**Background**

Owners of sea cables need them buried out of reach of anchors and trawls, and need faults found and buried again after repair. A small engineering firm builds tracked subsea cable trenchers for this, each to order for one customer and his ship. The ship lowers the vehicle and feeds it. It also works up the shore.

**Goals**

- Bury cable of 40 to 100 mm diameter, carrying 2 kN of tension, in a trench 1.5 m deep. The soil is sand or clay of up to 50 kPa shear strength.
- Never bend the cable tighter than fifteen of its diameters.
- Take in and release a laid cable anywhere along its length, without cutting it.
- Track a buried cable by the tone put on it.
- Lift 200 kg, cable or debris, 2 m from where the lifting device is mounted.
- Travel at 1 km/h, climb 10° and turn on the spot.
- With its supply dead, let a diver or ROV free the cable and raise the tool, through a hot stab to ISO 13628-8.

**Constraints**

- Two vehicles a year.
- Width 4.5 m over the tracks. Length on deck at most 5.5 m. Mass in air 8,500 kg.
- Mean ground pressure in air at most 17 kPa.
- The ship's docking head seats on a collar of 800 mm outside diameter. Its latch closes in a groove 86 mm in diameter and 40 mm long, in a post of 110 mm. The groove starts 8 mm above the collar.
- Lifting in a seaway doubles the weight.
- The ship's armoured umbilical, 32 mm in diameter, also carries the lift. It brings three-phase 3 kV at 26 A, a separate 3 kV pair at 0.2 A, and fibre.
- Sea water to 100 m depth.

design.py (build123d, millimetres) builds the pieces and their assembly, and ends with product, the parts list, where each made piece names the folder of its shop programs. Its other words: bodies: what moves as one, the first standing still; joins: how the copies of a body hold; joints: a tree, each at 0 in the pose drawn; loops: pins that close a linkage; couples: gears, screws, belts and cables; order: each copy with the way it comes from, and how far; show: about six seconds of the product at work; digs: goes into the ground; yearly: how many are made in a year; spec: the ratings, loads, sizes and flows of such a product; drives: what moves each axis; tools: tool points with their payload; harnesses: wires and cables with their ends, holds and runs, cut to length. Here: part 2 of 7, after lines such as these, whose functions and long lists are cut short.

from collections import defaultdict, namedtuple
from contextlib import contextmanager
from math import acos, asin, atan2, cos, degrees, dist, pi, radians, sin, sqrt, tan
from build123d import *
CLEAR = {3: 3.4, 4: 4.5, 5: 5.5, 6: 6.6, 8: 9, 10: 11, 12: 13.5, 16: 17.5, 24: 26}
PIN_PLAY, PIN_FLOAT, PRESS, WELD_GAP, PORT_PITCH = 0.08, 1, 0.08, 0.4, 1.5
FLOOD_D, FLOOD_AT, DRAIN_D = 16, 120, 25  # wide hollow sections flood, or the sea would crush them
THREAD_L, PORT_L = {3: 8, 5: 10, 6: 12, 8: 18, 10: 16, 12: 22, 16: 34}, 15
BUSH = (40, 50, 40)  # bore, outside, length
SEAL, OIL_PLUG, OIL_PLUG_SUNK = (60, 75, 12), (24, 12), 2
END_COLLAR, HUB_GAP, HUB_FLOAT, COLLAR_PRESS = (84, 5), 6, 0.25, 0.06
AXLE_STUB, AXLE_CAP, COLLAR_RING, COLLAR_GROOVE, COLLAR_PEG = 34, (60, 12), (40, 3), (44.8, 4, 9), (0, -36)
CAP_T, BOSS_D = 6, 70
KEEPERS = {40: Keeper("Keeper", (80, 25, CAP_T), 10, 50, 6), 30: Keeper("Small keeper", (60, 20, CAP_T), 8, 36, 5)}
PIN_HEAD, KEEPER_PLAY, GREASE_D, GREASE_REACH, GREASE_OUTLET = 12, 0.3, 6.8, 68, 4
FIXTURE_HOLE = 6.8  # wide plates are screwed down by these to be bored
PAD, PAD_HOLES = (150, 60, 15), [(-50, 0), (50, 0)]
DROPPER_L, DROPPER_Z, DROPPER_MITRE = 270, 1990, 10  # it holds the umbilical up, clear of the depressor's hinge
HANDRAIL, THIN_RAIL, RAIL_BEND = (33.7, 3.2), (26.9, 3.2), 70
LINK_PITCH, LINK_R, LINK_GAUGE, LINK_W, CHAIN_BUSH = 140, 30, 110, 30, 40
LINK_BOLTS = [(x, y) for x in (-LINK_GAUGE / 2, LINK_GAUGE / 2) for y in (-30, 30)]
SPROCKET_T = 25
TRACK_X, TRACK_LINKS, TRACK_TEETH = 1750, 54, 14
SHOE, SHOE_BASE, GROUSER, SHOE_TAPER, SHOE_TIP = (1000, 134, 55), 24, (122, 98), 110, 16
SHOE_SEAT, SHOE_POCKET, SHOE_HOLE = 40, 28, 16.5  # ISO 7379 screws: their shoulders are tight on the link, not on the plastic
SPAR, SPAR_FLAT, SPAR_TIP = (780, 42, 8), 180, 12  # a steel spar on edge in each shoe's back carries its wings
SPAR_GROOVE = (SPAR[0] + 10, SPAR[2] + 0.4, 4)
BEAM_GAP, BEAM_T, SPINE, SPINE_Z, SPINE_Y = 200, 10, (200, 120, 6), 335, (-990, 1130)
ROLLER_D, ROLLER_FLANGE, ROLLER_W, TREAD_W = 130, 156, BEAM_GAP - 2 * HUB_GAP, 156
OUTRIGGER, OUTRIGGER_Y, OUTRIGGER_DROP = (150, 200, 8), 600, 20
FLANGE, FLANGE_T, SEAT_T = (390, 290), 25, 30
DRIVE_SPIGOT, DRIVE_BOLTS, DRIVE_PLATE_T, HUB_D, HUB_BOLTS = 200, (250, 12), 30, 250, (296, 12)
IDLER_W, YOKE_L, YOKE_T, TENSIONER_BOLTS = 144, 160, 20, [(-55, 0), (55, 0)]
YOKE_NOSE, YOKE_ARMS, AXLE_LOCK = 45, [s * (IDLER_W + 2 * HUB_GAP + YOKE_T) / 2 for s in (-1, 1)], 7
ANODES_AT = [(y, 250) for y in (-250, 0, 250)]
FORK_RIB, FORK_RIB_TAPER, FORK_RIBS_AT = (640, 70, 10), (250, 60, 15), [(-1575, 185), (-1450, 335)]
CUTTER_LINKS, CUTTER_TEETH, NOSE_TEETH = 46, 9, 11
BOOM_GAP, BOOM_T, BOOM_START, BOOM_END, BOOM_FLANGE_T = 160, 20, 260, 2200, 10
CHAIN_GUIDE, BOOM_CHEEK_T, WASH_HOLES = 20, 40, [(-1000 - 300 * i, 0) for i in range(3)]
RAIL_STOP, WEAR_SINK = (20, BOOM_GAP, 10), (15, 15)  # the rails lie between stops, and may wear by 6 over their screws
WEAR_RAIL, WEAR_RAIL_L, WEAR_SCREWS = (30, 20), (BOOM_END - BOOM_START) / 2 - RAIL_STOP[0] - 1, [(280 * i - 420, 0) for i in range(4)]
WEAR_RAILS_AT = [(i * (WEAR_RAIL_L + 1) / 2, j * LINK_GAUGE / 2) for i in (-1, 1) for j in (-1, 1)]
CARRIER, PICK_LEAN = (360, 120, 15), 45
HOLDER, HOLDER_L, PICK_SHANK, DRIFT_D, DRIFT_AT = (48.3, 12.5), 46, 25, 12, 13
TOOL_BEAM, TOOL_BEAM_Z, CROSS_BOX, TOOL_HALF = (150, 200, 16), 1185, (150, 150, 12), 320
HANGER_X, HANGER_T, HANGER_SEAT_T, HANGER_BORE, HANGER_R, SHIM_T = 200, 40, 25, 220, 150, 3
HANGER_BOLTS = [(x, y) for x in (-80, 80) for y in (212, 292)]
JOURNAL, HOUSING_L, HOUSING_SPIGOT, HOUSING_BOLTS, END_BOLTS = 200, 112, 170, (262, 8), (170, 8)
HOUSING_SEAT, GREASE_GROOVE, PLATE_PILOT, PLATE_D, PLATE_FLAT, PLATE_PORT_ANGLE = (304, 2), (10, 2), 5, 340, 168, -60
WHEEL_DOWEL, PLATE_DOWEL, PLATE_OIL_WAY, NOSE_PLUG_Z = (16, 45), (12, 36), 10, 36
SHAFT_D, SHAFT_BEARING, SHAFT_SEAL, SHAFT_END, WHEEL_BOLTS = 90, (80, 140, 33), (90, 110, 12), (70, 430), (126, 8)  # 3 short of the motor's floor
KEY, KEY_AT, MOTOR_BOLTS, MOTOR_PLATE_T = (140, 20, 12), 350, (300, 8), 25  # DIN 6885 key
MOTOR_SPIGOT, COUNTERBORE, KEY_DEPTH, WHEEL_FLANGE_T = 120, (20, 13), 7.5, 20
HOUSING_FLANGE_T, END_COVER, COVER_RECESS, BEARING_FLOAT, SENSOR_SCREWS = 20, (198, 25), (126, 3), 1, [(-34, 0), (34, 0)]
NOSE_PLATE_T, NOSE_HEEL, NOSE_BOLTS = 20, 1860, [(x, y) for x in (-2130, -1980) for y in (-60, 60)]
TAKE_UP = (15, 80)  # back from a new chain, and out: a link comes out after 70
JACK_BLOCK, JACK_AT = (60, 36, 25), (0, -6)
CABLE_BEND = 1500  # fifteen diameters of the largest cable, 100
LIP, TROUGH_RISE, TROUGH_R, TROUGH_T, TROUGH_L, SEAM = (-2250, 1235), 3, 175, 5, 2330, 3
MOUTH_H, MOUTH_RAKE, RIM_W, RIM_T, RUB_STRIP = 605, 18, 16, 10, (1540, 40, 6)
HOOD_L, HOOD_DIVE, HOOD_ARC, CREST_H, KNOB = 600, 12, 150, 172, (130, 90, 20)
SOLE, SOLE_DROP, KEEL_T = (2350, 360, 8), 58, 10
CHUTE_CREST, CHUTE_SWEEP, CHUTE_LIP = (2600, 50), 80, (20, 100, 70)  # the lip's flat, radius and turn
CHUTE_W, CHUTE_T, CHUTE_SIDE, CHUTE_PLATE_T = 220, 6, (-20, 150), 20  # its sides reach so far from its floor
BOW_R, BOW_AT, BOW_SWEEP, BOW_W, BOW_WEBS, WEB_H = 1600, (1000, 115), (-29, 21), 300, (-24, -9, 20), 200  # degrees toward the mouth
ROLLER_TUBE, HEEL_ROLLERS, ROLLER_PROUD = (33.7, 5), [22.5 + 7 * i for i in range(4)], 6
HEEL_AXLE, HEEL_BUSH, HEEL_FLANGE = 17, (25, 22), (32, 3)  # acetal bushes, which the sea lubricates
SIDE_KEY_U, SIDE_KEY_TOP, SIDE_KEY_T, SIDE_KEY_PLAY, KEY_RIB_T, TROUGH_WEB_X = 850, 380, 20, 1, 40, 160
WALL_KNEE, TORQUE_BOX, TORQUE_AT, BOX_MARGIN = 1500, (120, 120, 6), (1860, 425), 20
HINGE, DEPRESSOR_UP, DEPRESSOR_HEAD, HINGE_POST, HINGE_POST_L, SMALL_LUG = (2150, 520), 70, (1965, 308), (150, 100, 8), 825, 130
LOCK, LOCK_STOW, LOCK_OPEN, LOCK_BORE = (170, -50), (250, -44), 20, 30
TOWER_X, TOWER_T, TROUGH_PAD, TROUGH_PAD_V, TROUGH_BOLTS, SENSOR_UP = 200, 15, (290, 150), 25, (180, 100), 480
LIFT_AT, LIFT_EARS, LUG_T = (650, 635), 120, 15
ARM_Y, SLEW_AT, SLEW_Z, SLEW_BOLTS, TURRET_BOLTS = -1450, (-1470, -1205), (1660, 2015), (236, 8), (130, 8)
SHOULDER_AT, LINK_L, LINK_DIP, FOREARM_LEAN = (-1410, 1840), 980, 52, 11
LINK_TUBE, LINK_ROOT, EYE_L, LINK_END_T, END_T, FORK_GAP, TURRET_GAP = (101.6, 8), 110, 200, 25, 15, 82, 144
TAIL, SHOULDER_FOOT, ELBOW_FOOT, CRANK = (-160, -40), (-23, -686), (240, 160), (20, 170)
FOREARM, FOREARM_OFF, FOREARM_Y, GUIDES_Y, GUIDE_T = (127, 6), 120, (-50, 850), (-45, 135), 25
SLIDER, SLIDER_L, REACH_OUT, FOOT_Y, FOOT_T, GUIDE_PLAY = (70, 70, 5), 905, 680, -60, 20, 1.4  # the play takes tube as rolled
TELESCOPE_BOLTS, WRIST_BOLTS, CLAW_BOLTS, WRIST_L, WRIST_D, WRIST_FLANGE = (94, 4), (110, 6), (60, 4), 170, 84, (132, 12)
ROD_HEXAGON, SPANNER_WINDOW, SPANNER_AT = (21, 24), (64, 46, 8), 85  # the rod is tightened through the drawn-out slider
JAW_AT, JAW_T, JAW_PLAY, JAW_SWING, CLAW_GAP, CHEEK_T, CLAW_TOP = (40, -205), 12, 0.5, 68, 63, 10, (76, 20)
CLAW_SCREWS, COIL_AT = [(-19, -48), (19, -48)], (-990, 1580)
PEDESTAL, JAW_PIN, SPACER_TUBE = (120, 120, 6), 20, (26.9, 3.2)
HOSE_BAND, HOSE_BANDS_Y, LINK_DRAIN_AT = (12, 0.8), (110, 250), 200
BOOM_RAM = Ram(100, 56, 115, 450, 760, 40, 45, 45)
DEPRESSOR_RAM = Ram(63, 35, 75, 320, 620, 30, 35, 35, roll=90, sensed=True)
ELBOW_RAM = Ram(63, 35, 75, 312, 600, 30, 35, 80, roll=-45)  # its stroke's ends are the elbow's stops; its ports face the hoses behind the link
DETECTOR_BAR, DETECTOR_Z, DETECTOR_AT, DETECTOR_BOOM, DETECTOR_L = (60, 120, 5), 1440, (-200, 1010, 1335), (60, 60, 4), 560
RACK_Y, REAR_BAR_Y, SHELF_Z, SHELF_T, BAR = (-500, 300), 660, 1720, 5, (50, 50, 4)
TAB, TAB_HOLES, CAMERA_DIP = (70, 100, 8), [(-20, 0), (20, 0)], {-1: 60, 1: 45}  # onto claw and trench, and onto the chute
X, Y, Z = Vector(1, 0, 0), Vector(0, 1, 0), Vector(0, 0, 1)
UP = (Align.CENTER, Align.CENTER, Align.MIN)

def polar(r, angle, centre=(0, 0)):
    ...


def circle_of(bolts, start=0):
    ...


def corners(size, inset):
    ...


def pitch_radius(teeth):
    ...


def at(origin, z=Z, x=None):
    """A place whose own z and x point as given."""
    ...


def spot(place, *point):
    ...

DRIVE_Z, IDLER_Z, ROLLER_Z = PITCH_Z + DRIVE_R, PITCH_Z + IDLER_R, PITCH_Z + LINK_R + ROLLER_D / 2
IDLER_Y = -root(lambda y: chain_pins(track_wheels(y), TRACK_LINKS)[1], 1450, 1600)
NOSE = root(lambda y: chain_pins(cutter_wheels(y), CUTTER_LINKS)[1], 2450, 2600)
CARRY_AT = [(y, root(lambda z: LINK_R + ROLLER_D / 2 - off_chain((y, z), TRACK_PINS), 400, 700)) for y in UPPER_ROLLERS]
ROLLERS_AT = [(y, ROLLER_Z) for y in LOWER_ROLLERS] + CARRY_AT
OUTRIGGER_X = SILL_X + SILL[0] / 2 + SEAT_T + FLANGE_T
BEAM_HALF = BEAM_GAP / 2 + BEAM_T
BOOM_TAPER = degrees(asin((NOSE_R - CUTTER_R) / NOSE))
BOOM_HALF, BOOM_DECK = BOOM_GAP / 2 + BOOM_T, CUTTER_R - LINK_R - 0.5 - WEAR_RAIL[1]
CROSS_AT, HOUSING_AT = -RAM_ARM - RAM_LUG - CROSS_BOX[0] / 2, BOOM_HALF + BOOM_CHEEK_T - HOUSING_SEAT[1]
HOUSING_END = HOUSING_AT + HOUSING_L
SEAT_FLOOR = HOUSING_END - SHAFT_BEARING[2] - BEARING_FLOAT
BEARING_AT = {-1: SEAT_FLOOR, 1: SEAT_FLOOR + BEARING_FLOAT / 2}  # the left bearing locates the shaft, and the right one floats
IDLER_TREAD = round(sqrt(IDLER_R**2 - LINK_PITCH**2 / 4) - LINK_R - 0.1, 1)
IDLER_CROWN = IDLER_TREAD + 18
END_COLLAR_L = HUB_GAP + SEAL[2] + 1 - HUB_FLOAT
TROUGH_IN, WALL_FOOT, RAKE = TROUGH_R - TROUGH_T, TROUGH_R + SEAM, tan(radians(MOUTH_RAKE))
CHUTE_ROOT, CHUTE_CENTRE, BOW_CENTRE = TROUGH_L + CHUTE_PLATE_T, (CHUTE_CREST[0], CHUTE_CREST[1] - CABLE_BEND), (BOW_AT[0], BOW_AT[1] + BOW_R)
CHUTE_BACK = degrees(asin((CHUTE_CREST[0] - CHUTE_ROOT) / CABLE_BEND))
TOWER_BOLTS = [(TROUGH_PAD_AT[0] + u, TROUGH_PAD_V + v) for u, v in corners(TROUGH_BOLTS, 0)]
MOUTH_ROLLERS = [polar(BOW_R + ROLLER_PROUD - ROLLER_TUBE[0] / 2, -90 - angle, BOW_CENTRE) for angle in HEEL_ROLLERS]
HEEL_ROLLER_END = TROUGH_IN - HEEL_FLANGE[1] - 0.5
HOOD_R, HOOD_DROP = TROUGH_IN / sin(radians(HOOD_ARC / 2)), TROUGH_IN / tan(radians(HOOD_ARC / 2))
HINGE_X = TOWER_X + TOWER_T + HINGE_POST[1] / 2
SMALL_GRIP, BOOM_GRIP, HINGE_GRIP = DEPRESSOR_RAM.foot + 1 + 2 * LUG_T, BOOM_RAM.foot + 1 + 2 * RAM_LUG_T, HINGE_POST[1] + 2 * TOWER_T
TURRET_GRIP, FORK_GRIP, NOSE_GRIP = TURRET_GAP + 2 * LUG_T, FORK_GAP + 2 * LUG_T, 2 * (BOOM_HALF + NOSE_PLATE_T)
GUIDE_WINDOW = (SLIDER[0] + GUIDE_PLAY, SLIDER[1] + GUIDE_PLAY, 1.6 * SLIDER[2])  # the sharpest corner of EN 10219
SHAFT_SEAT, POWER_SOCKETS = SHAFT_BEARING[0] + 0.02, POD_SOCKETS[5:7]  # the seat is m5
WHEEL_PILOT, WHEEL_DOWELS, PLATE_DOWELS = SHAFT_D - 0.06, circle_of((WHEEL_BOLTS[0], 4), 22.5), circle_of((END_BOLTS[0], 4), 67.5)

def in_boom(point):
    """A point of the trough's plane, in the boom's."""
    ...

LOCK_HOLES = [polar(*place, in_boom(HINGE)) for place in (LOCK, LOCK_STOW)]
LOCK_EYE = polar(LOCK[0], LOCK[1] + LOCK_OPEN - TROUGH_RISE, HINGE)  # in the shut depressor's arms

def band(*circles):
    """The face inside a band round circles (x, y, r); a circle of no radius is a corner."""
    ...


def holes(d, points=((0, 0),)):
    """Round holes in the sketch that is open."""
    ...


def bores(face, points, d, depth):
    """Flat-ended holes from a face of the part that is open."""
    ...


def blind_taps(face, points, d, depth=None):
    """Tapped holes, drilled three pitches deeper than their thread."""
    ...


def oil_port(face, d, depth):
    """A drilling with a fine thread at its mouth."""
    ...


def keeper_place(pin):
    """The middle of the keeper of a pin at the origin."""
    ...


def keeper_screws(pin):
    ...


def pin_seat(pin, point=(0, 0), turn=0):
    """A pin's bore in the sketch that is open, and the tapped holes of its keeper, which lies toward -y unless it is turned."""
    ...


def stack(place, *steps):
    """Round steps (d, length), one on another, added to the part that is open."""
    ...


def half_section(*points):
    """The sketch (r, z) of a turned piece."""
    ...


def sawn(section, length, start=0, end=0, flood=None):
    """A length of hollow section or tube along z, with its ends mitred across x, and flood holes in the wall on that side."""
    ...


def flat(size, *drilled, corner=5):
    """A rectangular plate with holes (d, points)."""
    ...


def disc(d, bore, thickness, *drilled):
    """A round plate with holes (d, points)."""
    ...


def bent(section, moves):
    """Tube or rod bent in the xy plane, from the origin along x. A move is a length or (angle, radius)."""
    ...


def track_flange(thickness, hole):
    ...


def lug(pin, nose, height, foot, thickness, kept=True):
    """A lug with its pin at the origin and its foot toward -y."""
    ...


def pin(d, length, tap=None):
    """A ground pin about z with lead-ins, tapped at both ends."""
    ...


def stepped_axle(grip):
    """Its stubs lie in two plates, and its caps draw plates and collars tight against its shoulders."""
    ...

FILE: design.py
def collar_section(bore, *groove):
    """The half section of an end collar, down from the face that bears on the plate."""
    r, land, flange, t = bore / 2, SEAL[0] / 2, END_COLLAR[0] / 2, END_COLLAR[1]
    return half_section((r + 0.5, -END_COLLAR_L), (land - 0.5, -END_COLLAR_L), (land, 1.5 - END_COLLAR_L), (land, -t), (flange, -t),
                        (flange, 0), (r + 0.5, 0), (r, -1), *groove, (r, 1 - END_COLLAR_L))


def make_end_collar():
    with BuildPart() as collar:
        revolve(collar_section(AXLE_STUB - PIN_PLAY - COLLAR_PRESS), Axis.Z)
    return collar.part


def make_idler_collar():
    r, (floor, width, deep) = BUSH[0] / 2, COLLAR_GROOVE
    near, far = width / 2 - deep, -width / 2 - deep
    with BuildPart() as collar:  # the axle slides in through its O-ring, and a set screw in the yoke pegs it
        revolve(collar_section(BUSH[0], (r, near), (floor / 2, near), (floor / 2, far), (r, far)), Axis.Z)
        bores(Pos(), [COLLAR_PEG], 6, END_COLLAR[1])
    return collar.part


def make_idler_axle():
    with BuildPart() as axle:  # a screw in each arm of the yoke keeps it from turning
        add(pin(BUSH[0], 2 * BEAM_HALF + PIN_FLOAT))
        bores(at((-BUSH[0] / 2, 0, 0), -X, Z), [(z, 0) for z in YOKE_ARMS], CLEAR[10], AXLE_LOCK)
    return axle.part


def grease_outlet(grip):
    return max(grip / 2 + PIN_HEAD - GREASE_REACH, 0)


def kept_pin(d, grip):
    """A ground pin about z through that grip. Its head has the keeper's slot and the grease way."""
    head = Pos(Z=grip / 2 + PIN_HEAD)
    with BuildPart() as bar:
        stack(Pos(Z=-grip / 2 - PIN_FLOAT), (d - PIN_PLAY, PIN_FLOAT + grip + PIN_HEAD))
        chamfer(bar.edges().filter_by(GeomType.CIRCLE), 1)
        with Locations((0, KEEPERS[d].depth - d, (grip + CAP_T) / 2)):
            Box(d, d, CAP_T + 2 * KEEPER_PLAY, mode=Mode.SUBTRACT)
        blind_taps(head, [(0, 0)], 8)
        bores(head, [(0, 0)], GREASE_D, grip / 2 + PIN_HEAD - grease_outlet(grip) + GREASE_OUTLET)
        bores(at((d / 2, 0, grease_outlet(grip)), X), [(0, 0)], GREASE_OUTLET, d)
    return bar.part


def make_nose_axle():
    return stepped_axle(NOSE_GRIP)


def make_boom_ram_pin():
    return kept_pin(BOOM_RAM.pin, BOOM_GRIP)


def make_ram_pin():
    return kept_pin(DEPRESSOR_RAM.pin, SMALL_GRIP)


def make_hinge_pin():
    return kept_pin(BUSH[0], HINGE_GRIP)


def make_turret_pin():
    return kept_pin(BUSH[0], TURRET_GRIP)


def make_fork_pin():
    return kept_pin(BUSH[0], FORK_GRIP)


def make_crank_pin():
    return kept_pin(ELBOW_RAM.pin, FORK_GRIP)


def keeper_plate(pin):
    return flat(KEEPERS[pin].plate, (CLEAR[KEEPERS[pin].screw], keeper_screws(pin)), corner=8)


def make_keeper():
    return keeper_plate(BUSH[0])


def make_small_keeper():
    return keeper_plate(ELBOW_RAM.pin)


def make_jaw_pin():
    return pin(JAW_PIN, CLAW_GAP + 2 * CHEEK_T + PIN_FLOAT)


def make_claw_cross_pin():
    return pin(16, CLAW_GAP - 1, 0)


def make_cable_roller_axle():
    return pin(HEEL_AXLE, 2 * TROUGH_IN)


def make_pin_cap():
    return disc(56, CLEAR[12], CAP_T)


def make_small_pin_cap():
    return disc(30, CLEAR[8], CAP_T)


def make_bush():
    with BuildPart() as bush:
        Cylinder((BUSH[1] + PRESS) / 2, BUSH[2], align=(Align.CENTER, Align.CENTER, Align.MAX))
        Hole((BUSH[0] + PRESS) / 2)  # closes to size as it is pressed in
        chamfer(bush.edges().filter_by(GeomType.CIRCLE), 1)
    return bush.part


def hub_section(width, *rim, sealed=True):
    """The half section of a hub: the rim's points (r, z) from -z to +z, and a bore with seats for two bushes and seals."""
    w, r, seat = width / 2, BUSH[1] / 2, SEAL[1] / 2
    mouth = [(seat + 1, w), (seat, w - 1), (seat, w - SEAL[2] - 1), (r, w - SEAL[2] - 1)] if sealed else [(r + 1, w), (r, w - 1)]
    return half_section(*rim, *mouth, *((x, -z) for x, z in reversed(mouth)))


def mirrored(*points):
    return [*((r, -z) for r, z in reversed(points)), *points]


def boss(width):
    with BuildPart() as tube:
        revolve(hub_section(width, *mirrored((BOSS_D / 2, width / 2 - 1), (BOSS_D / 2 - 1, width / 2)), sealed=False), Axis.Z)
    return tube.part


# ---------------------------------------------------------------- tracks
def make_track_side():
    front, rear = CARRY_AT
    with BuildPart() as side:
        with BuildSketch():
            add(band((IDLER_Y - 30, IDLER_Z, 65), (-1150, ROLLER_Z, 45), (SPINE_Y[1] - 30, ROLLER_Z, 45), (SPINE_Y[1] - 15, 410, 30),
                     (520, 640, -200), (*rear, 45), (-20, 640, -200), (-720, 640, -200), (*front, 45)))
            with Locations((IDLER_Y + 10, IDLER_Z)):
                SlotCenterToCenter(80, BUSH[0] + 0.4, mode=Mode.SUBTRACT)
            with Locations(*((y, z + (30 if (y, z) in CARRY_AT else -30)) for y, z in ROLLERS_AT)):  # each load presses its axle into the slot's end
                SlotCenterToCenter(60, AXLE_STUB + 0.2, 90, mode=Mode.SUBTRACT)
            holes(130, [(-1170, IDLER_Z + 20)])
            holes(10, [(y + u, z) for y, z in ANODES_AT for u, _ in PAD_HOLES])
        extrude(amount=BEAM_T / 2, both=True)
    return side.part


def make_fork_rib():
    (length, height, t), (nose, heel, tip) = FORK_RIB, FORK_RIB_TAPER
    with BuildPart() as rib:
        with BuildSketch():
            Polygon((0, 0), (length, 0), (length, tip), (length - heel, height), (nose, height), (0, tip), align=None)
        extrude(amount=t / 2, both=True)
    return rib.part


def make_track_spine():
    return sawn(SPINE, SPINE_Y[1] - SPINE_Y[0])


def make_bulkhead():
    with BuildPart() as plate:
        with BuildSketch():
            with Locations((0, 45)):
                Rectangle(BEAM_GAP, 230)
            holes(CLEAR[12], TENSIONER_BOLTS)
        extrude(amount=YOKE_T)
    return plate.part


def make_drive_plate():
    with BuildPart() as plate:
        with BuildSketch():
            add(band((0, 0, 165), (-620, 0, 25), (-620, -135, 25)))
            holes(DRIVE_SPIGOT)  # the final drive's 200 H8 spigot
            holes(CLEAR[16], circle_of(DRIVE_BOLTS))
            holes(FIXTURE_HOLE, circle_of((296, 4), 45))
        extrude(amount=DRIVE_PLATE_T / 2, both=True)
    return plate.part


def make_outrigger():
    return sawn(OUTRIGGER, (TRACK_X - BEAM_HALF - OUTRIGGER_X) / cos(radians(OUTRIGGER_DROP)), -OUTRIGGER_DROP, -OUTRIGGER_DROP, flood=-X)


def make_outrigger_flange():
    return track_flange(FLANGE_T, CLEAR[24])


# Where each hub is filled with oil
ROLLER_FILL, IDLER_FILL, NOSE_FILL = (at((r, 0, z), X) for r, z in ((ROLLER_D / 2, 0), (IDLER_CROWN, 0), (WHEEL_PILOT / 2, NOSE_PLUG_Z)))


def oil_fill(mouth):
    oil_port(mouth, OIL_PLUG[0], mouth.position.X)


def make_track_roller():
    r, flange, w, tread = ROLLER_D / 2, ROLLER_FLANGE / 2, ROLLER_W / 2, TREAD_W / 2
    with BuildPart() as roller:
        revolve(hub_section(ROLLER_W, *mirrored((r, tread), (flange, tread), (flange, w - 3), (flange - 3, w))), Axis.Z)
        oil_fill(ROLLER_FILL)
    return roller.part


def make_idler():
    tread, w = IDLER_TREAD, IDLER_W / 2
    with BuildPart() as idler:
        revolve(hub_section(IDLER_W, *mirrored((IDLER_CROWN, 30), (tread, 37), (tread, w - 2), (tread - 2, w))), Axis.Z)
        oil_fill(IDLER_FILL)
    return idler.part


YOKE_LOCK = at((0, YOKE_NOSE, 0), Y)


def make_yoke_arm():
    with BuildPart() as arm:
        add(lug(BUSH[0], YOKE_NOSE, YOKE_L, 100, YOKE_T, kept=False))
        bores(YOKE_LOCK, [(0, 0)], 10, YOKE_NOSE)
        bores(Pos(Z=YOKE_T / 2), [COLLAR_PEG], 8, YOKE_T)
    return arm.part


def make_yoke_back():
    return flat((IDLER_W + 2 * (HUB_GAP + YOKE_T), 120, YOKE_T), (CLEAR[12], TENSIONER_BOLTS))


def sprocket(teeth, bore, *drilled):
    r, seat = pitch_radius(teeth), CHAIN_BUSH / 2 + 0.2
    with BuildPart() as wheel:
        with BuildSketch():
            Circle(round(r * cos(pi / teeth)) + LINK_R - 3)
            with PolarLocations(r, teeth):
                add(band((0, 0, seat), (40, -58, 0), (40, 58, 0)), mode=Mode.SUBTRACT)
            holes(bore)
            for d, points in drilled:
                holes(d, points)
        extrude(amount=SPROCKET_T / 2, both=True)
    return wheel.part


def make_track_sprocket():
    return sprocket(TRACK_TEETH, HUB_D + 1.5, (CLEAR[16], circle_of(HUB_BOLTS)))


SHOE_SECTION = [(y, z) for z, y in mirrored((SHOE[2], GROUSER[1] / 2), (SHOE_BASE, GROUSER[0] / 2), (SHOE_BASE, SHOE[1] / 2 - 4),
                                            (SHOE_BASE - 4, SHOE[1] / 2), (0, SHOE[1] / 2))][::-1]
SHOE_END_R = (SHOE_TAPER**2 + (SHOE[2] - SHOE_TIP) ** 2) / (2 * (SHOE[2] - SHOE_TIP))


def make_track_shoe():
    half = SHOE[0] / 2
    with BuildPart() as shoe:
        with BuildSketch(Plane.YZ):
            Polygon(*SHOE_SECTION, align=None)
        extrude(amount=half, both=True)
        with BuildSketch(Plane.XZ):  # the ends curve away, so that the track skids round
            with BuildLine():
                Polyline((-half, SHOE_TIP), (-half, 0), (half, 0), (half, SHOE_TIP))
                RadiusArc((half, SHOE_TIP), (half - SHOE_TAPER, SHOE[2]), -SHOE_END_R)
                Line((half - SHOE_TAPER, SHOE[2]), (SHOE_TAPER - half, SHOE[2]))
                RadiusArc((SHOE_TAPER - half, SHOE[2]), (-half, SHOE_TIP), -SHOE_END_R)
            make_face()
        extrude(amount=SHOE[1], both=True, mode=Mode.INTERSECT)
        bores(Pos(Z=SHOE[2]), LINK_BOLTS, SHOE_POCKET, SHOE[2] - SHOE_SEAT)
        bores(Pos(Z=SHOE_SEAT), LINK_BOLTS, SHOE_HOLE, SHOE_SEAT)
        with BuildSketch():
            RectangleRounded(*SPAR_GROOVE)
        extrude(amount=SPAR[1], mode=Mode.SUBTRACT)
    return shoe.part


def make_shoe_spar():
    half, height = SPAR[0] / 2, SPAR[1]
    with BuildPart() as spar:  # its flat bears on both rows of links, and its long edge on the groove's floor
        with BuildSketch():
            Polygon((SPAR_FLAT / 2, 0), (half, height - SPAR_TIP), (half, height), (-half, height), (-half, height - SPAR_TIP),
                    (-SPAR_FLAT / 2, 0), align=None)
        extrude(amount=SPAR[2] / 2, both=True)
    return spar.part


# ---------------------------------------------------------------- cutter
def cross_box_window():
    with Locations((CROSS_AT, 0)):
        RectangleRounded(CROSS_BOX[0] + WELD_GAP, CROSS_BOX[1] + WELD_GAP, 2 * CROSS_BOX[2], mode=Mode.SUBTRACT)


def make_boom_side():
    r = BOOM_DECK + WEAR_RAIL[1] + CHAIN_GUIDE  # its edges guide the chain
    tip = r + BOOM_END * tan(radians(BOOM_TAPER)) - 10
    with BuildPart() as side:
        with BuildSketch():
            add(band((0, 0, r), (-BOOM_END, tip, 10), (-BOOM_END, -tip, 10)))
            holes(HOUSING_SPIGOT + 2)
            holes(16, NOSE_BOLTS)
            holes(150, WASH_HOLES)
            cross_box_window()
        extrude(amount=BOOM_T / 2, both=True)
    return side.part


def make_boom_cheek():
    end = CROSS_AT + CROSS_BOX[0] / 2 + 35
    with BuildPart() as cheek:  # takes the trunnion's overhang to the cross box
        with BuildSketch():
            add(band((0, 0, 170), (end, 130, 20), (end, -130, 20)))
            holes(HOUSING_SPIGOT)
            holes(16, circle_of(HOUSING_BOLTS))
            holes(FIXTURE_HOLE, [(x, s * 130) for x in (-130, -480) for s in (-1, 1)])
        extrude(amount=BOOM_CHEEK_T)
        bores(Pos(Z=BOOM_CHEEK_T), [(0, 0)], *HOUSING_SEAT)  # faced square to the bore after welding
    return cheek.part


def make_boom_flange():
    screws = [(x + u, y) for x, y in WEAR_RAILS_AT for u, _ in WEAR_SCREWS]
    return flat((BOOM_END - BOOM_START, BOOM_GAP, BOOM_FLANGE_T), (8, screws), corner=0)


def make_rail_stop():
    return flat(RAIL_STOP, corner=0)


def make_wear_rail():
    with BuildPart() as rail:
        Box(WEAR_RAIL_L, *WEAR_RAIL, align=UP)
        with Locations(*((*p, WEAR_RAIL[1]) for p in WEAR_SCREWS)):
            CounterBoreHole(CLEAR[8] / 2, WEAR_SINK[0] / 2, WEAR_SINK[1])
    return rail.part


def make_cross_box():
    return sawn(CROSS_BOX, 2 * TOOL_HALF)


def tower(hinged):
    """Carries the trough; the right one goes on up to the depressor's hinge."""
    bolts, hinge = [in_boom(p) for p in TOWER_BOLTS], in_boom(HINGE)
    top = [(CROSS_AT + 45, CROSS_BOX[1] / 2 + HINGE_POST_L, 25), (*hinge, 55)] if hinged else [(*bolts[3], 35), (*bolts[1], 35)]
    with BuildPart() as plate:
        with BuildSketch():
            add(band((CROSS_AT - 80, -80, 25), (CROSS_AT + 80, -80, 25), (CROSS_AT + 80, 80, 25), *top, (*bolts[0], 35)))
            cross_box_window()
            holes(CLEAR[16], bolts)
            if hinged:
                holes(BUSH[0], [hinge])
                holes(24, LOCK_HOLES)
                holes(FIXTURE_HOLE, [(-880, 1020), (-980, 950), (-800, 450)])
        extrude(amount=TOWER_T / 2, both=True)
    return plate.part


def make_tower():
    return tower(hinged=False)


def make_hinge_tower():
    return tower(hinged=True)


POST_SENSOR = at((0, -HINGE_POST[1] / 2, SENSOR_UP), -Y)


def make_hinge_post():
    with BuildPart() as post:  # the depressor hangs from the right alone, so that the cable can come in from the left
        add(sawn(HINGE_POST, HINGE_POST_L, flood=X))
        bores(POST_SENSOR, SENSOR_SCREWS, 6, HINGE_POST[2])
    return post.part


def make_hinge_cheek():
    top, hinge = CROSS_BOX[1] / 2 + HINGE_POST_L, in_boom(HINGE)
    with BuildPart() as cheek:
        with BuildSketch():
            add(band((CROSS_AT - 45, top - 160, 20), (CROSS_AT + 35, top - 160, 20), (CROSS_AT + 35, top, 20), (*hinge, 55)))
            pin_seat(BUSH[0], hinge, 45)
            holes(CLEAR[24], LOCK_HOLES)
            holes(FIXTURE_HOLE, [(-880, 1020), (-800, 880)])
        extrude(amount=TOWER_T / 2, both=True)
    return cheek.part


def make_post_lug():
    return lug(DEPRESSOR_RAM.pin, 32, SMALL_LUG, 130, LUG_T)


def make_jack_block():
    return flat(JACK_BLOCK, (12, [JACK_AT]), corner=0)


def make_nose_plate():
    with BuildPart() as plate:
        with BuildSketch():
            add(band((-NOSE, 0, 165), (-NOSE_HEEL - 20, -100, 20), (-NOSE_HEEL - 20, 100, 20)))
            holes(AXLE_STUB, [(-NOSE, 0)])
            holes(FIXTURE_HOLE, [(x - NOSE, y) for x, y in corners((160, 160), 0)])
            with Locations(*((x + (TAKE_UP[1] - TAKE_UP[0]) / 2, y) for x, y in NOSE_BOLTS)):
                SlotCenterToCenter(sum(TAKE_UP), CLEAR[16], mode=Mode.SUBTRACT)
        extrude(amount=NOSE_PLATE_T / 2, both=True)
    return plate.part


def make_nose_hub():
    r, w, face = WHEEL_PILOT / 2, ROLLER_W / 2, -SPROCKET_T / 2
    with BuildPart() as hub:
        revolve(hub_section(ROLLER_W, (r - 1, -w), (r, 1 - w), (r, face - WHEEL_FLANGE_T), (80, face - WHEEL_FLANGE_T), (80, face), (r, face), (r, w - 1), (r - 1, w)), Axis.Z)
        bores(Pos(Z=face), circle_of(WHEEL_BOLTS), 12, WHEEL_FLANGE_T)
        oil_fill(NOSE_FILL)
    return hub.part


WHEEL_HOLES = [(CLEAR[12], circle_of(WHEEL_BOLTS)), (FIXTURE_HOLE, circle_of((240, 4), 45))]


def make_nose_wheel():
    return sprocket(NOSE_TEETH, SHAFT_D, *WHEEL_HOLES)


def make_cutter_sprocket():
    return sprocket(CUTTER_TEETH, SHAFT_D, *WHEEL_HOLES, (WHEEL_DOWEL[0], WHEEL_DOWELS))  # its bore centres it, and the dowels drive it


KEYWAYS = [Rot(Z=turn) * at((SHAFT_END[0] / 2 - KEY_DEPTH, 0, KEY_AT), X, Z) for turn in (0, 180)]


def make_cutter_shaft():
    r, seat, end, face = WHEEL_PILOT / 2, SHAFT_SEAT / 2, SHAFT_END[0] / 2 - 0.02, -SPROCKET_T / 2
    left, shoulder = -BEARING_AT[-1], BEARING_AT[1]
    tail = left - SHAFT_BEARING[2]
    with BuildPart() as shaft:
        revolve(half_section((0, tail), (seat - 1, tail), (seat, tail + 1), (seat, left),
                             (r - 1, left), (r, left + 3), (r, face - WHEEL_FLANGE_T), (80, face - WHEEL_FLANGE_T), (80, face), (r, face),
                             (r, shoulder - 3), (r - 1, shoulder), (seat, shoulder), (seat, HOUSING_END - 1), (seat - 1, HOUSING_END),
                             (end, HOUSING_END), (end, SHAFT_END[1] - 1), (end - 1, SHAFT_END[1]), (0, SHAFT_END[1])), Axis.Z)
        with BuildSketch(*map(Plane, KEYWAYS)):
            SlotOverall(*KEY[:2])
        extrude(amount=KEY[2], mode=Mode.SUBTRACT)
        bores(Pos(Z=face), circle_of(WHEEL_BOLTS), 12, WHEEL_FLANGE_T)
        bores(Pos(Z=face), WHEEL_DOWELS, WHEEL_DOWEL[0], WHEEL_FLANGE_T)
    return shaft.part


def make_trunnion():
    r, seat, seal, spigot = JOURNAL / 2 - 0.05, SHAFT_BEARING[1] / 2, SHAFT_SEAL[1] / 2, HOUSING_SPIGOT / 2 - 0.04
    t, shoulder, floor = HOUSING_FLANGE_T, HANGER_X - HOUSING_AT - 5.5, SEAT_FLOOR - HOUSING_AT
    with BuildPart() as housing:
        revolve(half_section((seal + 1, -12), (spigot - 1, -12), (spigot, -11), (spigot, 0), (150, 0), (150, t - 1), (149, t), (110, t),
                             (110, shoulder), (r, shoulder), (r, HOUSING_L - 2), (r - 1, HOUSING_L), (seat + 1, HOUSING_L),
                             (seat, HOUSING_L - 1), (seat, floor), (seat - 6, floor), (seat - 6, floor - 10), (seal - 6, floor - 10),
                             (seal - 6, 1), (seal, 1), (seal, -11)), Axis.Z)
        bores(Pos(Z=t), circle_of(HOUSING_BOLTS), CLEAR[16], t)
        blind_taps(Pos(Z=HOUSING_L), circle_of(END_BOLTS), 12)
        bores(Pos(Z=HOUSING_L), PLATE_DOWELS, PLATE_DOWEL[0], PLATE_DOWEL[1] / 2)
    return housing.part


HANGER_NIPPLE = at((HANGER_R, 0, 0), X)


def make_trunnion_bush():
    r, seat = JOURNAL / 2 + 0.045, HANGER_BORE / 2 + 0.045  # closes to size as it is pressed in; its flange is trapped
    (near, far), groove = ((HANGER_T + s * GREASE_GROOVE[0]) / 2 for s in (1, -1)), r + GREASE_GROOVE[1]
    with BuildPart() as bush:
        revolve(half_section((r + 1, -5), (r + 20, -5), (r + 20, 0), (seat, 0), (seat, HANGER_T - 2), (seat - 1, HANGER_T),
                             (r + 1, HANGER_T), (r, HANGER_T - 1), (r, near), (groove, near), (groove, far), (r, far), (r, -4)), Axis.Z)
        bores(Pos(Z=HANGER_T / 2) * HANGER_NIPPLE, [(0, 0)], GREASE_D, HANGER_R)
    return bush.part


def make_hanger():
    with BuildPart() as hanger:
        with BuildSketch():
            add(band((0, 0, HANGER_R), (*HANGER_BOLTS[3], 36), (*HANGER_BOLTS[1], 36)))
            holes(HANGER_BORE)
            holes(24, HANGER_BOLTS)
            holes(FIXTURE_HOLE, circle_of((264, 4), 45))
        extrude(amount=HANGER_T / 2, both=True)
        blind_taps(HANGER_NIPPLE, [(0, 0)], 8)
        bores(HANGER_NIPPLE, [(0, 0)], GREASE_D, HANGER_R)
    return hanger.part


PLATE_PORT = Rot(Z=PLATE_PORT_ANGLE) * at((PLATE_FLAT, 0, (MOTOR_PLATE_T - PLATE_PILOT) / 2), X)


def make_motor_plate():
    with BuildPart() as plate:
        with BuildSketch(Plane.XY.offset(-PLATE_PILOT)):
            Circle(PLATE_D / 2)
            holes(MOTOR_SPIGOT)
            holes(16, circle_of(MOTOR_BOLTS, 22.5))
            holes(PLATE_DOWEL[0], PLATE_DOWELS)
            holes(FIXTURE_HOLE, circle_of((MOTOR_BOLTS[0], 4)))
        extrude(amount=PLATE_PILOT + MOTOR_PLATE_T)
        split(bisect_by=Plane(PLATE_PORT), keep=Keep.BOTTOM)
        bores(Pos(), [(0, 0)], JOURNAL, PLATE_PILOT)  # centres the motor on the trunnion's journal
        with Locations(*((*p, MOTOR_PLATE_T) for p in circle_of(END_BOLTS))):
            CounterBoreHole(CLEAR[12] / 2, COUNTERBORE[0] / 2, COUNTERBORE[1])
        oil_port(PLATE_PORT, 14, PORT_L + 3 * PORT_PITCH)
        bores(PLATE_PORT, [(0, 0)], PLATE_OIL_WAY, PLATE_FLAT)
    return plate.part


def make_bearing_cover():
    r, t, recess, floor = END_COVER[0] / 2, END_COVER[1], COVER_RECESS[0] / 2, COVER_RECESS[1] - BEARING_FLOAT
    pilot = SHAFT_BEARING[1] / 2 - 0.05
    with BuildPart() as cover:
        revolve(half_section((0, floor), (recess, floor), (recess, -BEARING_FLOAT), (pilot, -BEARING_FLOAT), (pilot, 0), (r, 0), (r, t - 1),
                             (r - 1, t), (0, t)), Axis.Z)
        bores(Pos(Z=t), circle_of(END_BOLTS), CLEAR[12], t)
        bores(Pos(Z=t), [(0, 0)], 14, t)
    return cover.part


def make_carrier_plate():
    return flat(CARRIER, (CLEAR[12], LINK_BOLTS), corner=10)


def make_pick_holder():
    with BuildPart() as holder:
        add(sawn(HOLDER, HOLDER_L, PICK_LEAN))
        bores(Pos(Z=HOLDER_L), [(0, 0)], PICK_SHANK, 2 * HOLDER_L)
        bores(at((0, HOLDER[0] / 2, DRIFT_AT), Y), [(0, 0)], DRIFT_D, HOLDER[0])  # a taper drift goes in behind the shank
    return holder.part


# ---------------------------------------------------------------- chute, trough and depressor
def make_trough_shell():
    with BuildPart(mode=Mode.PRIVATE) as form:
        with BuildSketch(Plane.YZ.offset(-TROUGH_R)):
            add(band((TROUGH_R, 0, TROUGH_R), (MOUTH_H, -TROUGH_R, 0), (MOUTH_H, TROUGH_R, 0)))
        extrude(amount=TROUGH_L + TROUGH_R)
        split(bisect_by=Plane((0, 0, 0), z_dir=(1, RAKE, 0)), keep=Keep.TOP)
    with BuildPart() as shell:
        thicken(form.faces().filter_by(GeomType.CYLINDER), -TROUGH_T)
    return shell.part


def cradle(half, top, thickness=KEEL_T):
    """A cross plate under the trough's round floor, with the floor's lowest line at the origin."""
    with BuildPart() as plate:
        with BuildSketch():
            with Locations((0, -SOLE_DROP)):
                Rectangle(2 * half, SOLE_DROP + top, align=(Align.CENTER, Align.MIN))
            holes(2 * TROUGH_R, [(0, TROUGH_R)])
        extrude(amount=thickness)
    return plate.part


def make_pad_cradle():
    return cradle(TROUGH_R, TROUGH_PAD_V + TROUGH_PAD[1] / 2)


def make_sole_cradle():
    with BuildPart() as plate:
        add(cradle(TROUGH_IN, 70))
        with BuildSketch():
            add(band((-145, -42, 5), (-25, -42, 5), (-25, -16, 5), (0, TROUGH_R, -TROUGH_R - 12), (-145, 40, 5)))
        extrude(amount=KEEL_T, mode=Mode.SUBTRACT)
    return plate.part


KEEL_U = (2 * KEEL_T, CHUTE_ROOT - TROUGH_PAD[0])


def make_keel():
    return flat((KEEL_U[1] - KEEL_U[0], SOLE_DROP, KEEL_T), corner=0)


def make_key_rib():
    with BuildPart() as rib:
        add(cradle(TROUGH_IN + RIM_W, TROUGH_R, KEY_RIB_T))
        split(bisect_by=Plane.YZ.offset(KEEL_T / 2), keep=Keep.TOP)
        split(bisect_by=Plane((DRAIN_D, -SOLE_DROP, 0), z_dir=(1, 1, 0)), keep=Keep.TOP)  # clears the keel's weld, and drains
    return rib.part


def closing_web(length):
    """With sole, keel and shell it makes a box, which keeps the trough from twisting."""
    height = SOLE_DROP + TROUGH_R - sqrt(TROUGH_R**2 - TROUGH_WEB_X**2)
    with BuildPart() as web:
        with BuildSketch():
            Rectangle(length, height, align=Align.MIN)
            holes(FLOOD_D, [(length - FLOOD_AT, height - 2 * FLOOD_D)])
        extrude(amount=TROUGH_T)
    return web.part


def make_heel_web():
    return closing_web(SIDE_KEY_U - KEY_RIB_T / 2 - KEEL_U[0])


def make_trough_web():
    return closing_web(KEEL_U[1] - SIDE_KEY_U - KEY_RIB_T / 2)


def make_sole():
    return flat(SOLE, corner=5)


def make_trough_pad():
    return flat((*TROUGH_PAD, TOWER_X - TROUGH_R), (16, corners(TROUGH_BOLTS, 0)), corner=15)

def make_mouth_rim():
    stretch = 1 / cos(radians(MOUTH_RAKE))
    with BuildPart() as rim:
        with BuildSketch():
            for r, mode in ((TROUGH_IN + RIM_W, Mode.ADD), (TROUGH_IN, Mode.SUBTRACT)):
                Ellipse(r, r * stretch, mode=mode)
            split(bisect_by=Plane.XZ, keep=Keep.TOP)
        extrude(amount=RIM_T)
    return rim.part


def make_chute_plate():
    floor = polar(CABLE_BEND, 90 + CHUTE_BACK, CHUTE_CENTRE)[1]
    with BuildPart() as plate:  # the edge of its notch is dressed into the floor's weld
        with BuildSketch():
            with Locations((0, -SOLE_DROP)):
                Rectangle(2 * TROUGH_R, SOLE_DROP + TROUGH_R, align=(Align.CENTER, Align.MIN))
            with Locations((0, floor)):
                Rectangle(CHUTE_W, TROUGH_R, align=(Align.CENTER, Align.MIN), mode=Mode.SUBTRACT)
        extrude(amount=CHUTE_PLATE_T)
    return plate.part


def rolled(r, thickness, angle, width):
    """Plate rolled about z to that outer radius, from +x toward +y."""
    with BuildPart() as plate:
        revolve(half_section((r - thickness, 0), (r, 0), (r, width), (r - thickness, width)), Axis.Z, angle)
    return plate.part


def make_chute_floor():
    """It leads the cable over the tool beam and shields it from the picks, at every angle of the boom."""
    straight, r, turn = CHUTE_LIP
    with BuildPart() as floor:
        add(rolled(CABLE_BEND, CHUTE_T, CHUTE_SWEEP + CHUTE_BACK, CHUTE_W))
        with Locations((CABLE_BEND - CHUTE_T / 2, -straight / 2)):
            Box(CHUTE_T, straight, CHUTE_W, align=UP)
        add(Pos(CABLE_BEND - r, -straight) * Rot(Z=-turn) * rolled(r, CHUTE_T, turn, CHUTE_W))
    return floor.part


CHUTE_NOSE, RIM_BACK = (CHUTE_SIDE[1] - CHUTE_SIDE[0]) / 2, 8
CHUTE_RIM = [(RIM_BACK + CHUTE_SWEEP - 2, CABLE_BEND + CHUTE_SIDE[1] + THIN_RAIL[0] / 2), 56, (120, CHUTE_NOSE + THIN_RAIL[0] / 2)]


def make_chute_side():
    middle = Edge.make_circle(CABLE_BEND + sum(CHUTE_SIDE) / 2, start_angle=90 - CHUTE_SWEEP, end_angle=90 + 2 * CHUTE_BACK)
    with BuildPart() as side:
        with BuildSketch():
            SlotArc(middle, 2 * CHUTE_NOSE)
            split(bisect_by=Plane.YZ.offset(CHUTE_ROOT - CHUTE_CREST[0]), keep=Keep.TOP)
        extrude(amount=CHUTE_T / 2, both=True)
    return side.part


def make_chute_rim():
    """Its ends stay open, so that it floods and drains."""
    return bent(THIN_RAIL, CHUTE_RIM)


def torque_box_window():
    with Locations(TORQUE_AT):
        RectangleRounded(TORQUE_BOX[0] + WELD_GAP, TORQUE_BOX[1] + WELD_GAP, 2 * TORQUE_BOX[2], mode=Mode.SUBTRACT)


# The corners of a plate round the torque box: the near ones first, each pair from below
ROUND_BOX = [(TORQUE_AT[0] + u, TORQUE_AT[1] + v, BOX_MARGIN) for u, v in corners(TORQUE_BOX, 0)]


def make_depressor_wall():
    with BuildPart() as wall:
        with BuildSketch():
            add(band((-WALL_FOOT * RAKE, WALL_FOOT, 0), (WALL_KNEE, WALL_FOOT, 0), *ROUND_BOX[2:], (-MOUTH_H * RAKE, MOUTH_H, 0)))
            torque_box_window()
            holes(CLEAR[8], MOUTH_ROLLERS)
        extrude(amount=TROUGH_T / 2, both=True)
    return wall.part


def make_depressor_bow():
    return rolled(BOW_R, TROUGH_T, BOW_SWEEP[1] - BOW_SWEEP[0], BOW_W)


def make_bow_web():
    with BuildPart() as web:
        with BuildSketch():
            Polygon(*mirrored((0, BOW_W / 2), (80, TROUGH_IN), (WEB_H, TROUGH_IN))[::-1], align=None)
            holes(2 * DRAIN_D)  # lets the bow drain
        extrude(amount=TROUGH_T / 2, both=True)
    return web.part


def make_side_key():
    foot = BOW_CENTRE[1] - sqrt((BOW_R - TROUGH_T) ** 2 - (BOW_CENTRE[0] - SIDE_KEY_U + SIDE_KEY_T / 2) ** 2)
    with BuildPart() as key:
        with BuildSketch():
            with Locations((0, TROUGH_R)):
                Circle(TROUGH_IN - SIDE_KEY_PLAY)
            with Locations((0, foot)):  # leads in from the bow's edges
                Polygon((-BOW_W / 2, 0), (BOW_W / 2, 0), (BOW_W, BOW_W / 2), (-BOW_W, BOW_W / 2), align=None, mode=Mode.INTERSECT)
            with Locations((0, WALL_FOOT)):
                Rectangle(2 * TROUGH_IN, SIDE_KEY_TOP - WALL_FOOT, align=(Align.CENTER, Align.MIN))
            holes(2 * DRAIN_D, [(0, foot)])
            holes(BOW_W - 40, [(0, SIDE_KEY_TOP)])
        extrude(amount=SIDE_KEY_T / 2, both=True)
    return key.part


def make_torque_box():
    return sawn(TORQUE_BOX, TROUGH_R + HINGE_X + SMALL_GRIP / 2)


def make_depressor_arm():
    with BuildPart() as arm:
        with BuildSketch():
            add(band((*HINGE, 55), ROUND_BOX[1], ROUND_BOX[0], (*DEPRESSOR_HEAD, 40)))
            add(band((*HINGE, 55), (*LOCK_EYE, 35)))
            holes(LOCK_BORE, [LOCK_EYE])
            torque_box_window()
            holes(BOSS_D + WELD_GAP, [HINGE])
            pin_seat(DEPRESSOR_RAM.pin, DEPRESSOR_HEAD, 180)
            holes(FIXTURE_HOLE, [(1880, 320), (2020, 390), (2000, 490)])
        extrude(amount=LUG_T / 2, both=True)
    return arm.part


def make_hinge_boss():
    return boss(HINGE_POST[1] - 2)


def make_rim_strip():
    return flat((RIM_W, round((MOUTH_H - WALL_FOOT) / cos(radians(MOUTH_RAKE))) - 2 * RIM_T, RIM_T), corner=0)


def make_rub_strip():
    return flat(RUB_STRIP, corner=10)


def make_hood():
    return rolled(HOOD_R, TROUGH_T, HOOD_ARC, HOOD_L)


def make_gable():
    r = TROUGH_IN + RIM_W
    with BuildPart() as gable:
        with BuildSketch():
            add(band((-r, 0, 0), (r, 0, 0), (r - 60, 20, 60), (0, CREST_H - 30, 70), (60 - r, 20, 60)))
            holes(2 * (HOOD_R - TROUGH_T), [(0, -HOOD_DROP)])
            for s in (-1, 1):
                with Locations(polar(HOOD_R + 10, 90 - s * 28, (0, -HOOD_DROP))):
                    SlotOverall(40, 12, -s * 32, mode=Mode.SUBTRACT)
        extrude(amount=RIM_T)
    return gable.part


def make_knob():
    with BuildPart() as knob:
        with BuildSketch():
            Ellipse(KNOB[0] / 2, KNOB[1] / 2)
        extrude(amount=KNOB[2])
    return knob.part


def make_hood_rib():
    with BuildPart() as rib:
        with BuildSketch():
            Polygon((0, 0), (300, 0), (300, 12), (0, 75), align=None)
        extrude(amount=KEEL_T / 2, both=True)
    return rib.part


def make_cable_roller():
    r, seat, w = ROLLER_TUBE[0] / 2, HEEL_BUSH[0] / 2, HEEL_ROLLER_END
    inside = mirrored((r - ROLLER_TUBE[1], w - HEEL_BUSH[1] - 2), (seat, w - HEEL_BUSH[1] - 1), (seat, w - 1), (seat + 0.5, w))
    with BuildPart() as roller:
        revolve(half_section((r, -w), (r, w), *reversed(inside)), Axis.Z)
    return roller.part


def make_roller_bush():
    bore, r, flange, (length, t) = HEEL_AXLE / 2 + 0.1, (HEEL_BUSH[0] + PRESS) / 2, HEEL_FLANGE[0] / 2, (HEEL_BUSH[1], HEEL_FLANGE[1])
    with BuildPart() as bush:
        revolve(half_section((bore + 0.5, -length), (r - 0.5, -length), (r, 1 - length), (r, 0), (flange, 0), (flange, t), (bore + 0.5, t),
                             (bore, t - 0.5), (bore, 0.5 - length)), Axis.Z)
    return bush.part


def make_lift_plate():
    with BuildPart() as plate:  # ties the walls together, and has the eyes by which the depressor is slung
        with BuildSketch():
            add(band((-TROUGH_IN, -165, 0), (TROUGH_IN, -165, 0), (TROUGH_IN, -70, 0), (LIFT_EARS, 0, 32), (0, 0, -80), (-LIFT_EARS, 0, 32), (-TROUGH_IN, -70, 0)))
            holes(26, [(-LIFT_EARS, 0), (LIFT_EARS, 0)])
        extrude(amount=LUG_T / 2, both=True)
    return plate.part


# ---------------------------------------------------------------- arm
def make_turret_top():
    with BuildPart() as top:
        with BuildSketch():
            add(band((-135, 20, 90), (-135, -255, 90), (72, -320, 25), (137, -160, -40), (170, -40, 80), (160, 20, 90)))
            holes(CLEAR[16], circle_of(TURRET_BOLTS))
            holes(60.5)
        extrude(amount=25)
    return top.part


def make_turret_cheek():
    top, tail = SLEW_Z[1] - SHOULDER_AT[1], Rot(Z=-LINK_DIP) * Pos(*TAIL) * Rot(Z=90)
    screws = [(*tuple(spot(tail * keeper_place(BUSH[0]), *p))[:2], 14) for p in keeper_screws(BUSH[0])]
    with BuildPart() as cheek:
        with BuildSketch():
            add(band((30, top, 0), (-170, top, 0), (-140, -270, 30), (-115, -380, -60), (-125, -610, -70), (*SHOULDER_FOOT, 40),
                     (75, -610, -70), (65, -380, -60), (20, -280, 30), (0, 0, 52)))
            pin_seat(BUSH[0], turn=-90)
            pin_seat(BUSH[0], SHOULDER_FOOT, 180)
            holes(FIXTURE_HOLE, [(-25, y) for y in (100, -200, -590)])
            add(band((*tuple(tail.position)[:2], 24), *screws), mode=Mode.SUBTRACT)  # the tail's pin and its bolts go in here
        extrude(amount=LUG_T / 2, both=True)
    return cheek.part


def make_link_tube():
    with BuildPart() as tube:
        add(sawn(LINK_TUBE, LINK_L - EYE_L - LINK_ROOT - 2 * LINK_END_T))
        bores(at((0, LINK_TUBE[0] / 2, LINK_DRAIN_AT), Y), [(0, 0)], DRAIN_D, 2 * LINK_TUBE[1])
    return tube.part


def make_link_root():
    return flat((112, 124, LINK_END_T), (12, [(0, 0)]), corner=8)


def make_link_end():
    with BuildPart() as end:  # the flat clears the elbow's ram at both ends of its stroke
        add(disc(110, 0, LINK_END_T))
        split(bisect_by=Plane.YZ.offset(LINK_TUBE[0] / 2), keep=Keep.BOTTOM)
    return end.part


def make_shoulder_fork():
    with BuildPart() as fork:
        with BuildSketch():
            add(band((LINK_ROOT, -48, 0), (LINK_ROOT, 48, 0), (0, 0, 56), (*TAIL, 42)))
            holes(BOSS_D + WELD_GAP)
            pin_seat(BUSH[0], TAIL, 90)
        extrude(amount=LUG_T / 2, both=True)
    return fork.part


def make_shoulder_boss():
    return boss(TURRET_GAP - 2)


def make_elbow_eye():
    return lug(BUSH[1], 45, EYE_L, 68, FORK_GAP - 2, kept=False)


def make_link_lug():
    seat = sqrt((LINK_TUBE[0] / 2) ** 2 - ((ELBOW_RAM.foot + 1) / 2) ** 2)
    return lug(ELBOW_RAM.pin, 32, ELBOW_FOOT[1] - seat, 90, LUG_T)


def make_coil_bracket():
    with BuildPart() as bracket:
        with BuildSketch():
            add(band((0, 0, 55), (-45, -280, 10), (45, -280, 10)))
            holes(CLEAR[8], TAB_HOLES)
            holes(22, [(0, -235)])
        extrude(amount=10)
    return bracket.part


def make_forearm_tube():
    with BuildPart() as tube:
        add(sawn(FOREARM, FOREARM_Y[1] - FOREARM_Y[0]))
        bores(at((0, -FOREARM[0] / 2, 0), -Y), [(0, y - FOREARM_Y[0] + GUIDE_T / 2) for y in GUIDES_Y], CLEAR[8], FOREARM[0])
    return tube.part


def make_forearm_lug():
    seat = FOREARM_OFF - sqrt((FOREARM[0] / 2) ** 2 - (FORK_GAP / 2) ** 2)
    with BuildPart() as plate:
        with BuildSketch():
            add(band((0, 0, 46), (seat, -46, 0), (seat, 235, 0), (*CRANK, 35)))
            pin_seat(BUSH[0], turn=90)
            pin_seat(ELBOW_RAM.pin, CRANK)
            holes(2 * HOSE_BAND[0], [(seat, HOSE_BANDS_Y[0])])  # the lower band passes here
        extrude(amount=LUG_T / 2, both=True)
    return plate.part


def make_forearm_top():
    return disc(FOREARM[0], 51, END_T, (8, circle_of(TELESCOPE_BOLTS, 45)))


def make_stow_collar():
    with BuildPart() as collar:  # the arm is lashed by these on deck
        with BuildSketch():
            add(band((0, 0, FOREARM[0] / 2 + 12), (-95, 0, 28)))
            holes(FOREARM[0] + WELD_GAP)
            holes(22, [(-95, 0)])
        extrude(amount=END_T)
    return collar.part


def make_hose_band():
    width, t = HOSE_BAND
    with BuildPart() as strap:
        add(Pos(Z=-width / 2) * disc(FOREARM[0] + 2 * t, FOREARM[0], width))
        with Locations((FOREARM[0] / 2 + t / 4, 0)):  # its buckle
            Box(5, 20, width + 4, align=(Align.MIN, Align.CENTER, Align.CENTER))
    return strap.part


def make_slide_guide():
    with BuildPart() as guide:
        with BuildSketch():
            Circle((FOREARM[0] - GUIDE_PLAY) / 2 - FOREARM[1])
            RectangleRounded(*GUIDE_WINDOW, mode=Mode.SUBTRACT)
        extrude(amount=GUIDE_T)
        bores(at((0, -FOREARM[0] / 2, GUIDE_T / 2), -Y), [(0, 0)], 8, FOREARM[0])
    return guide.part


def make_slider():
    with BuildPart() as slider:
        add(sawn(SLIDER, SLIDER_L))
        with BuildSketch(Plane(at((0, SLIDER[1] / 2, SPANNER_AT), Y, Z))):
            RectangleRounded(*SPANNER_WINDOW)
        extrude(amount=-SLIDER[2], mode=Mode.SUBTRACT)
    return slider.part


def make_slider_foot():
    with BuildPart() as foot:
        with BuildSketch():
            add(band((0, 0, 72), (205, -28, 10), (205, 28, 10)))
            holes(16)
            holes(12, circle_of(WRIST_BOLTS))
        extrude(amount=FOOT_T)
    return foot.part


def make_hose_horn():
    return sawn(BAR, 135)


def make_dropper():
    return sawn(BAR, DROPPER_L, -DROPPER_MITRE)


def make_claw_top():
    return flat((CLAW_TOP[0], CLAW_GAP, CLAW_TOP[1]), (CLEAR[12], circle_of(CLAW_BOLTS, 45)), corner=0)


def make_claw_cheek():
    neck = CLAW_TOP[0] / 2
    with BuildPart() as cheek:
        with BuildSketch():
            add(band((neck, 0, 0), (-neck, 0, 0), (-345, -20, -305), (-70, JAW_AT[1] - 5, 26), (70, JAW_AT[1] - 5, 26), (345, -20, -305)))
            add(band((0, -66, 6), (0, -138, 26)), mode=Mode.SUBTRACT)  # silt washes out here
            holes(JAW_PIN, [JAW_AT, (-JAW_AT[0], JAW_AT[1])])
            holes(CLEAR[8], CLAW_SCREWS)
        extrude(amount=CHEEK_T / 2, both=True)
    return cheek.part


def make_jaw():
    """Two pairs pass through each other, and so close on any cable from 190 down to 36."""
    lever, reach = 180 + JAW_SWING / 2, JAW_AT[0] / cos(radians(JAW_SWING / 2))
    with BuildPart() as jaw:
        with BuildSketch():
            add(band((*polar(reach, lever), 17), (50, -150, -98), (105, -260, 7), (55, -145, 128), (0, 0, 24)))
            holes(JAW_PIN)
            with Locations(polar((JAW_AT[0] + reach) / 2, lever)):
                SlotCenterToCenter(reach - JAW_AT[0] + 1, 16.2, lever, mode=Mode.SUBTRACT)
        extrude(amount=JAW_T / 2, both=True)
    return jaw.part


def make_jaw_spacer():
    return sawn(SPACER_TUBE, JAW_T)


# ---------------------------------------------------------------- detector boom
def make_detector_crank():
    with BuildPart() as crank:
        with BuildSketch():
            add(band((0, 0, 40), (-30, -150, 8), (30, -150, 8)))
            holes(CLEAR[10], circle_of((50, 4), 45))
        extrude(amount=10)
    return crank.part


def make_detector_boom():
    return sawn(DETECTOR_BOOM, DETECTOR_L)


def make_detector_foot():
    return flat((80, 150, 8), (CLEAR[8], [(0, -55), (0, 55)]), (20, [(0, 0)]))
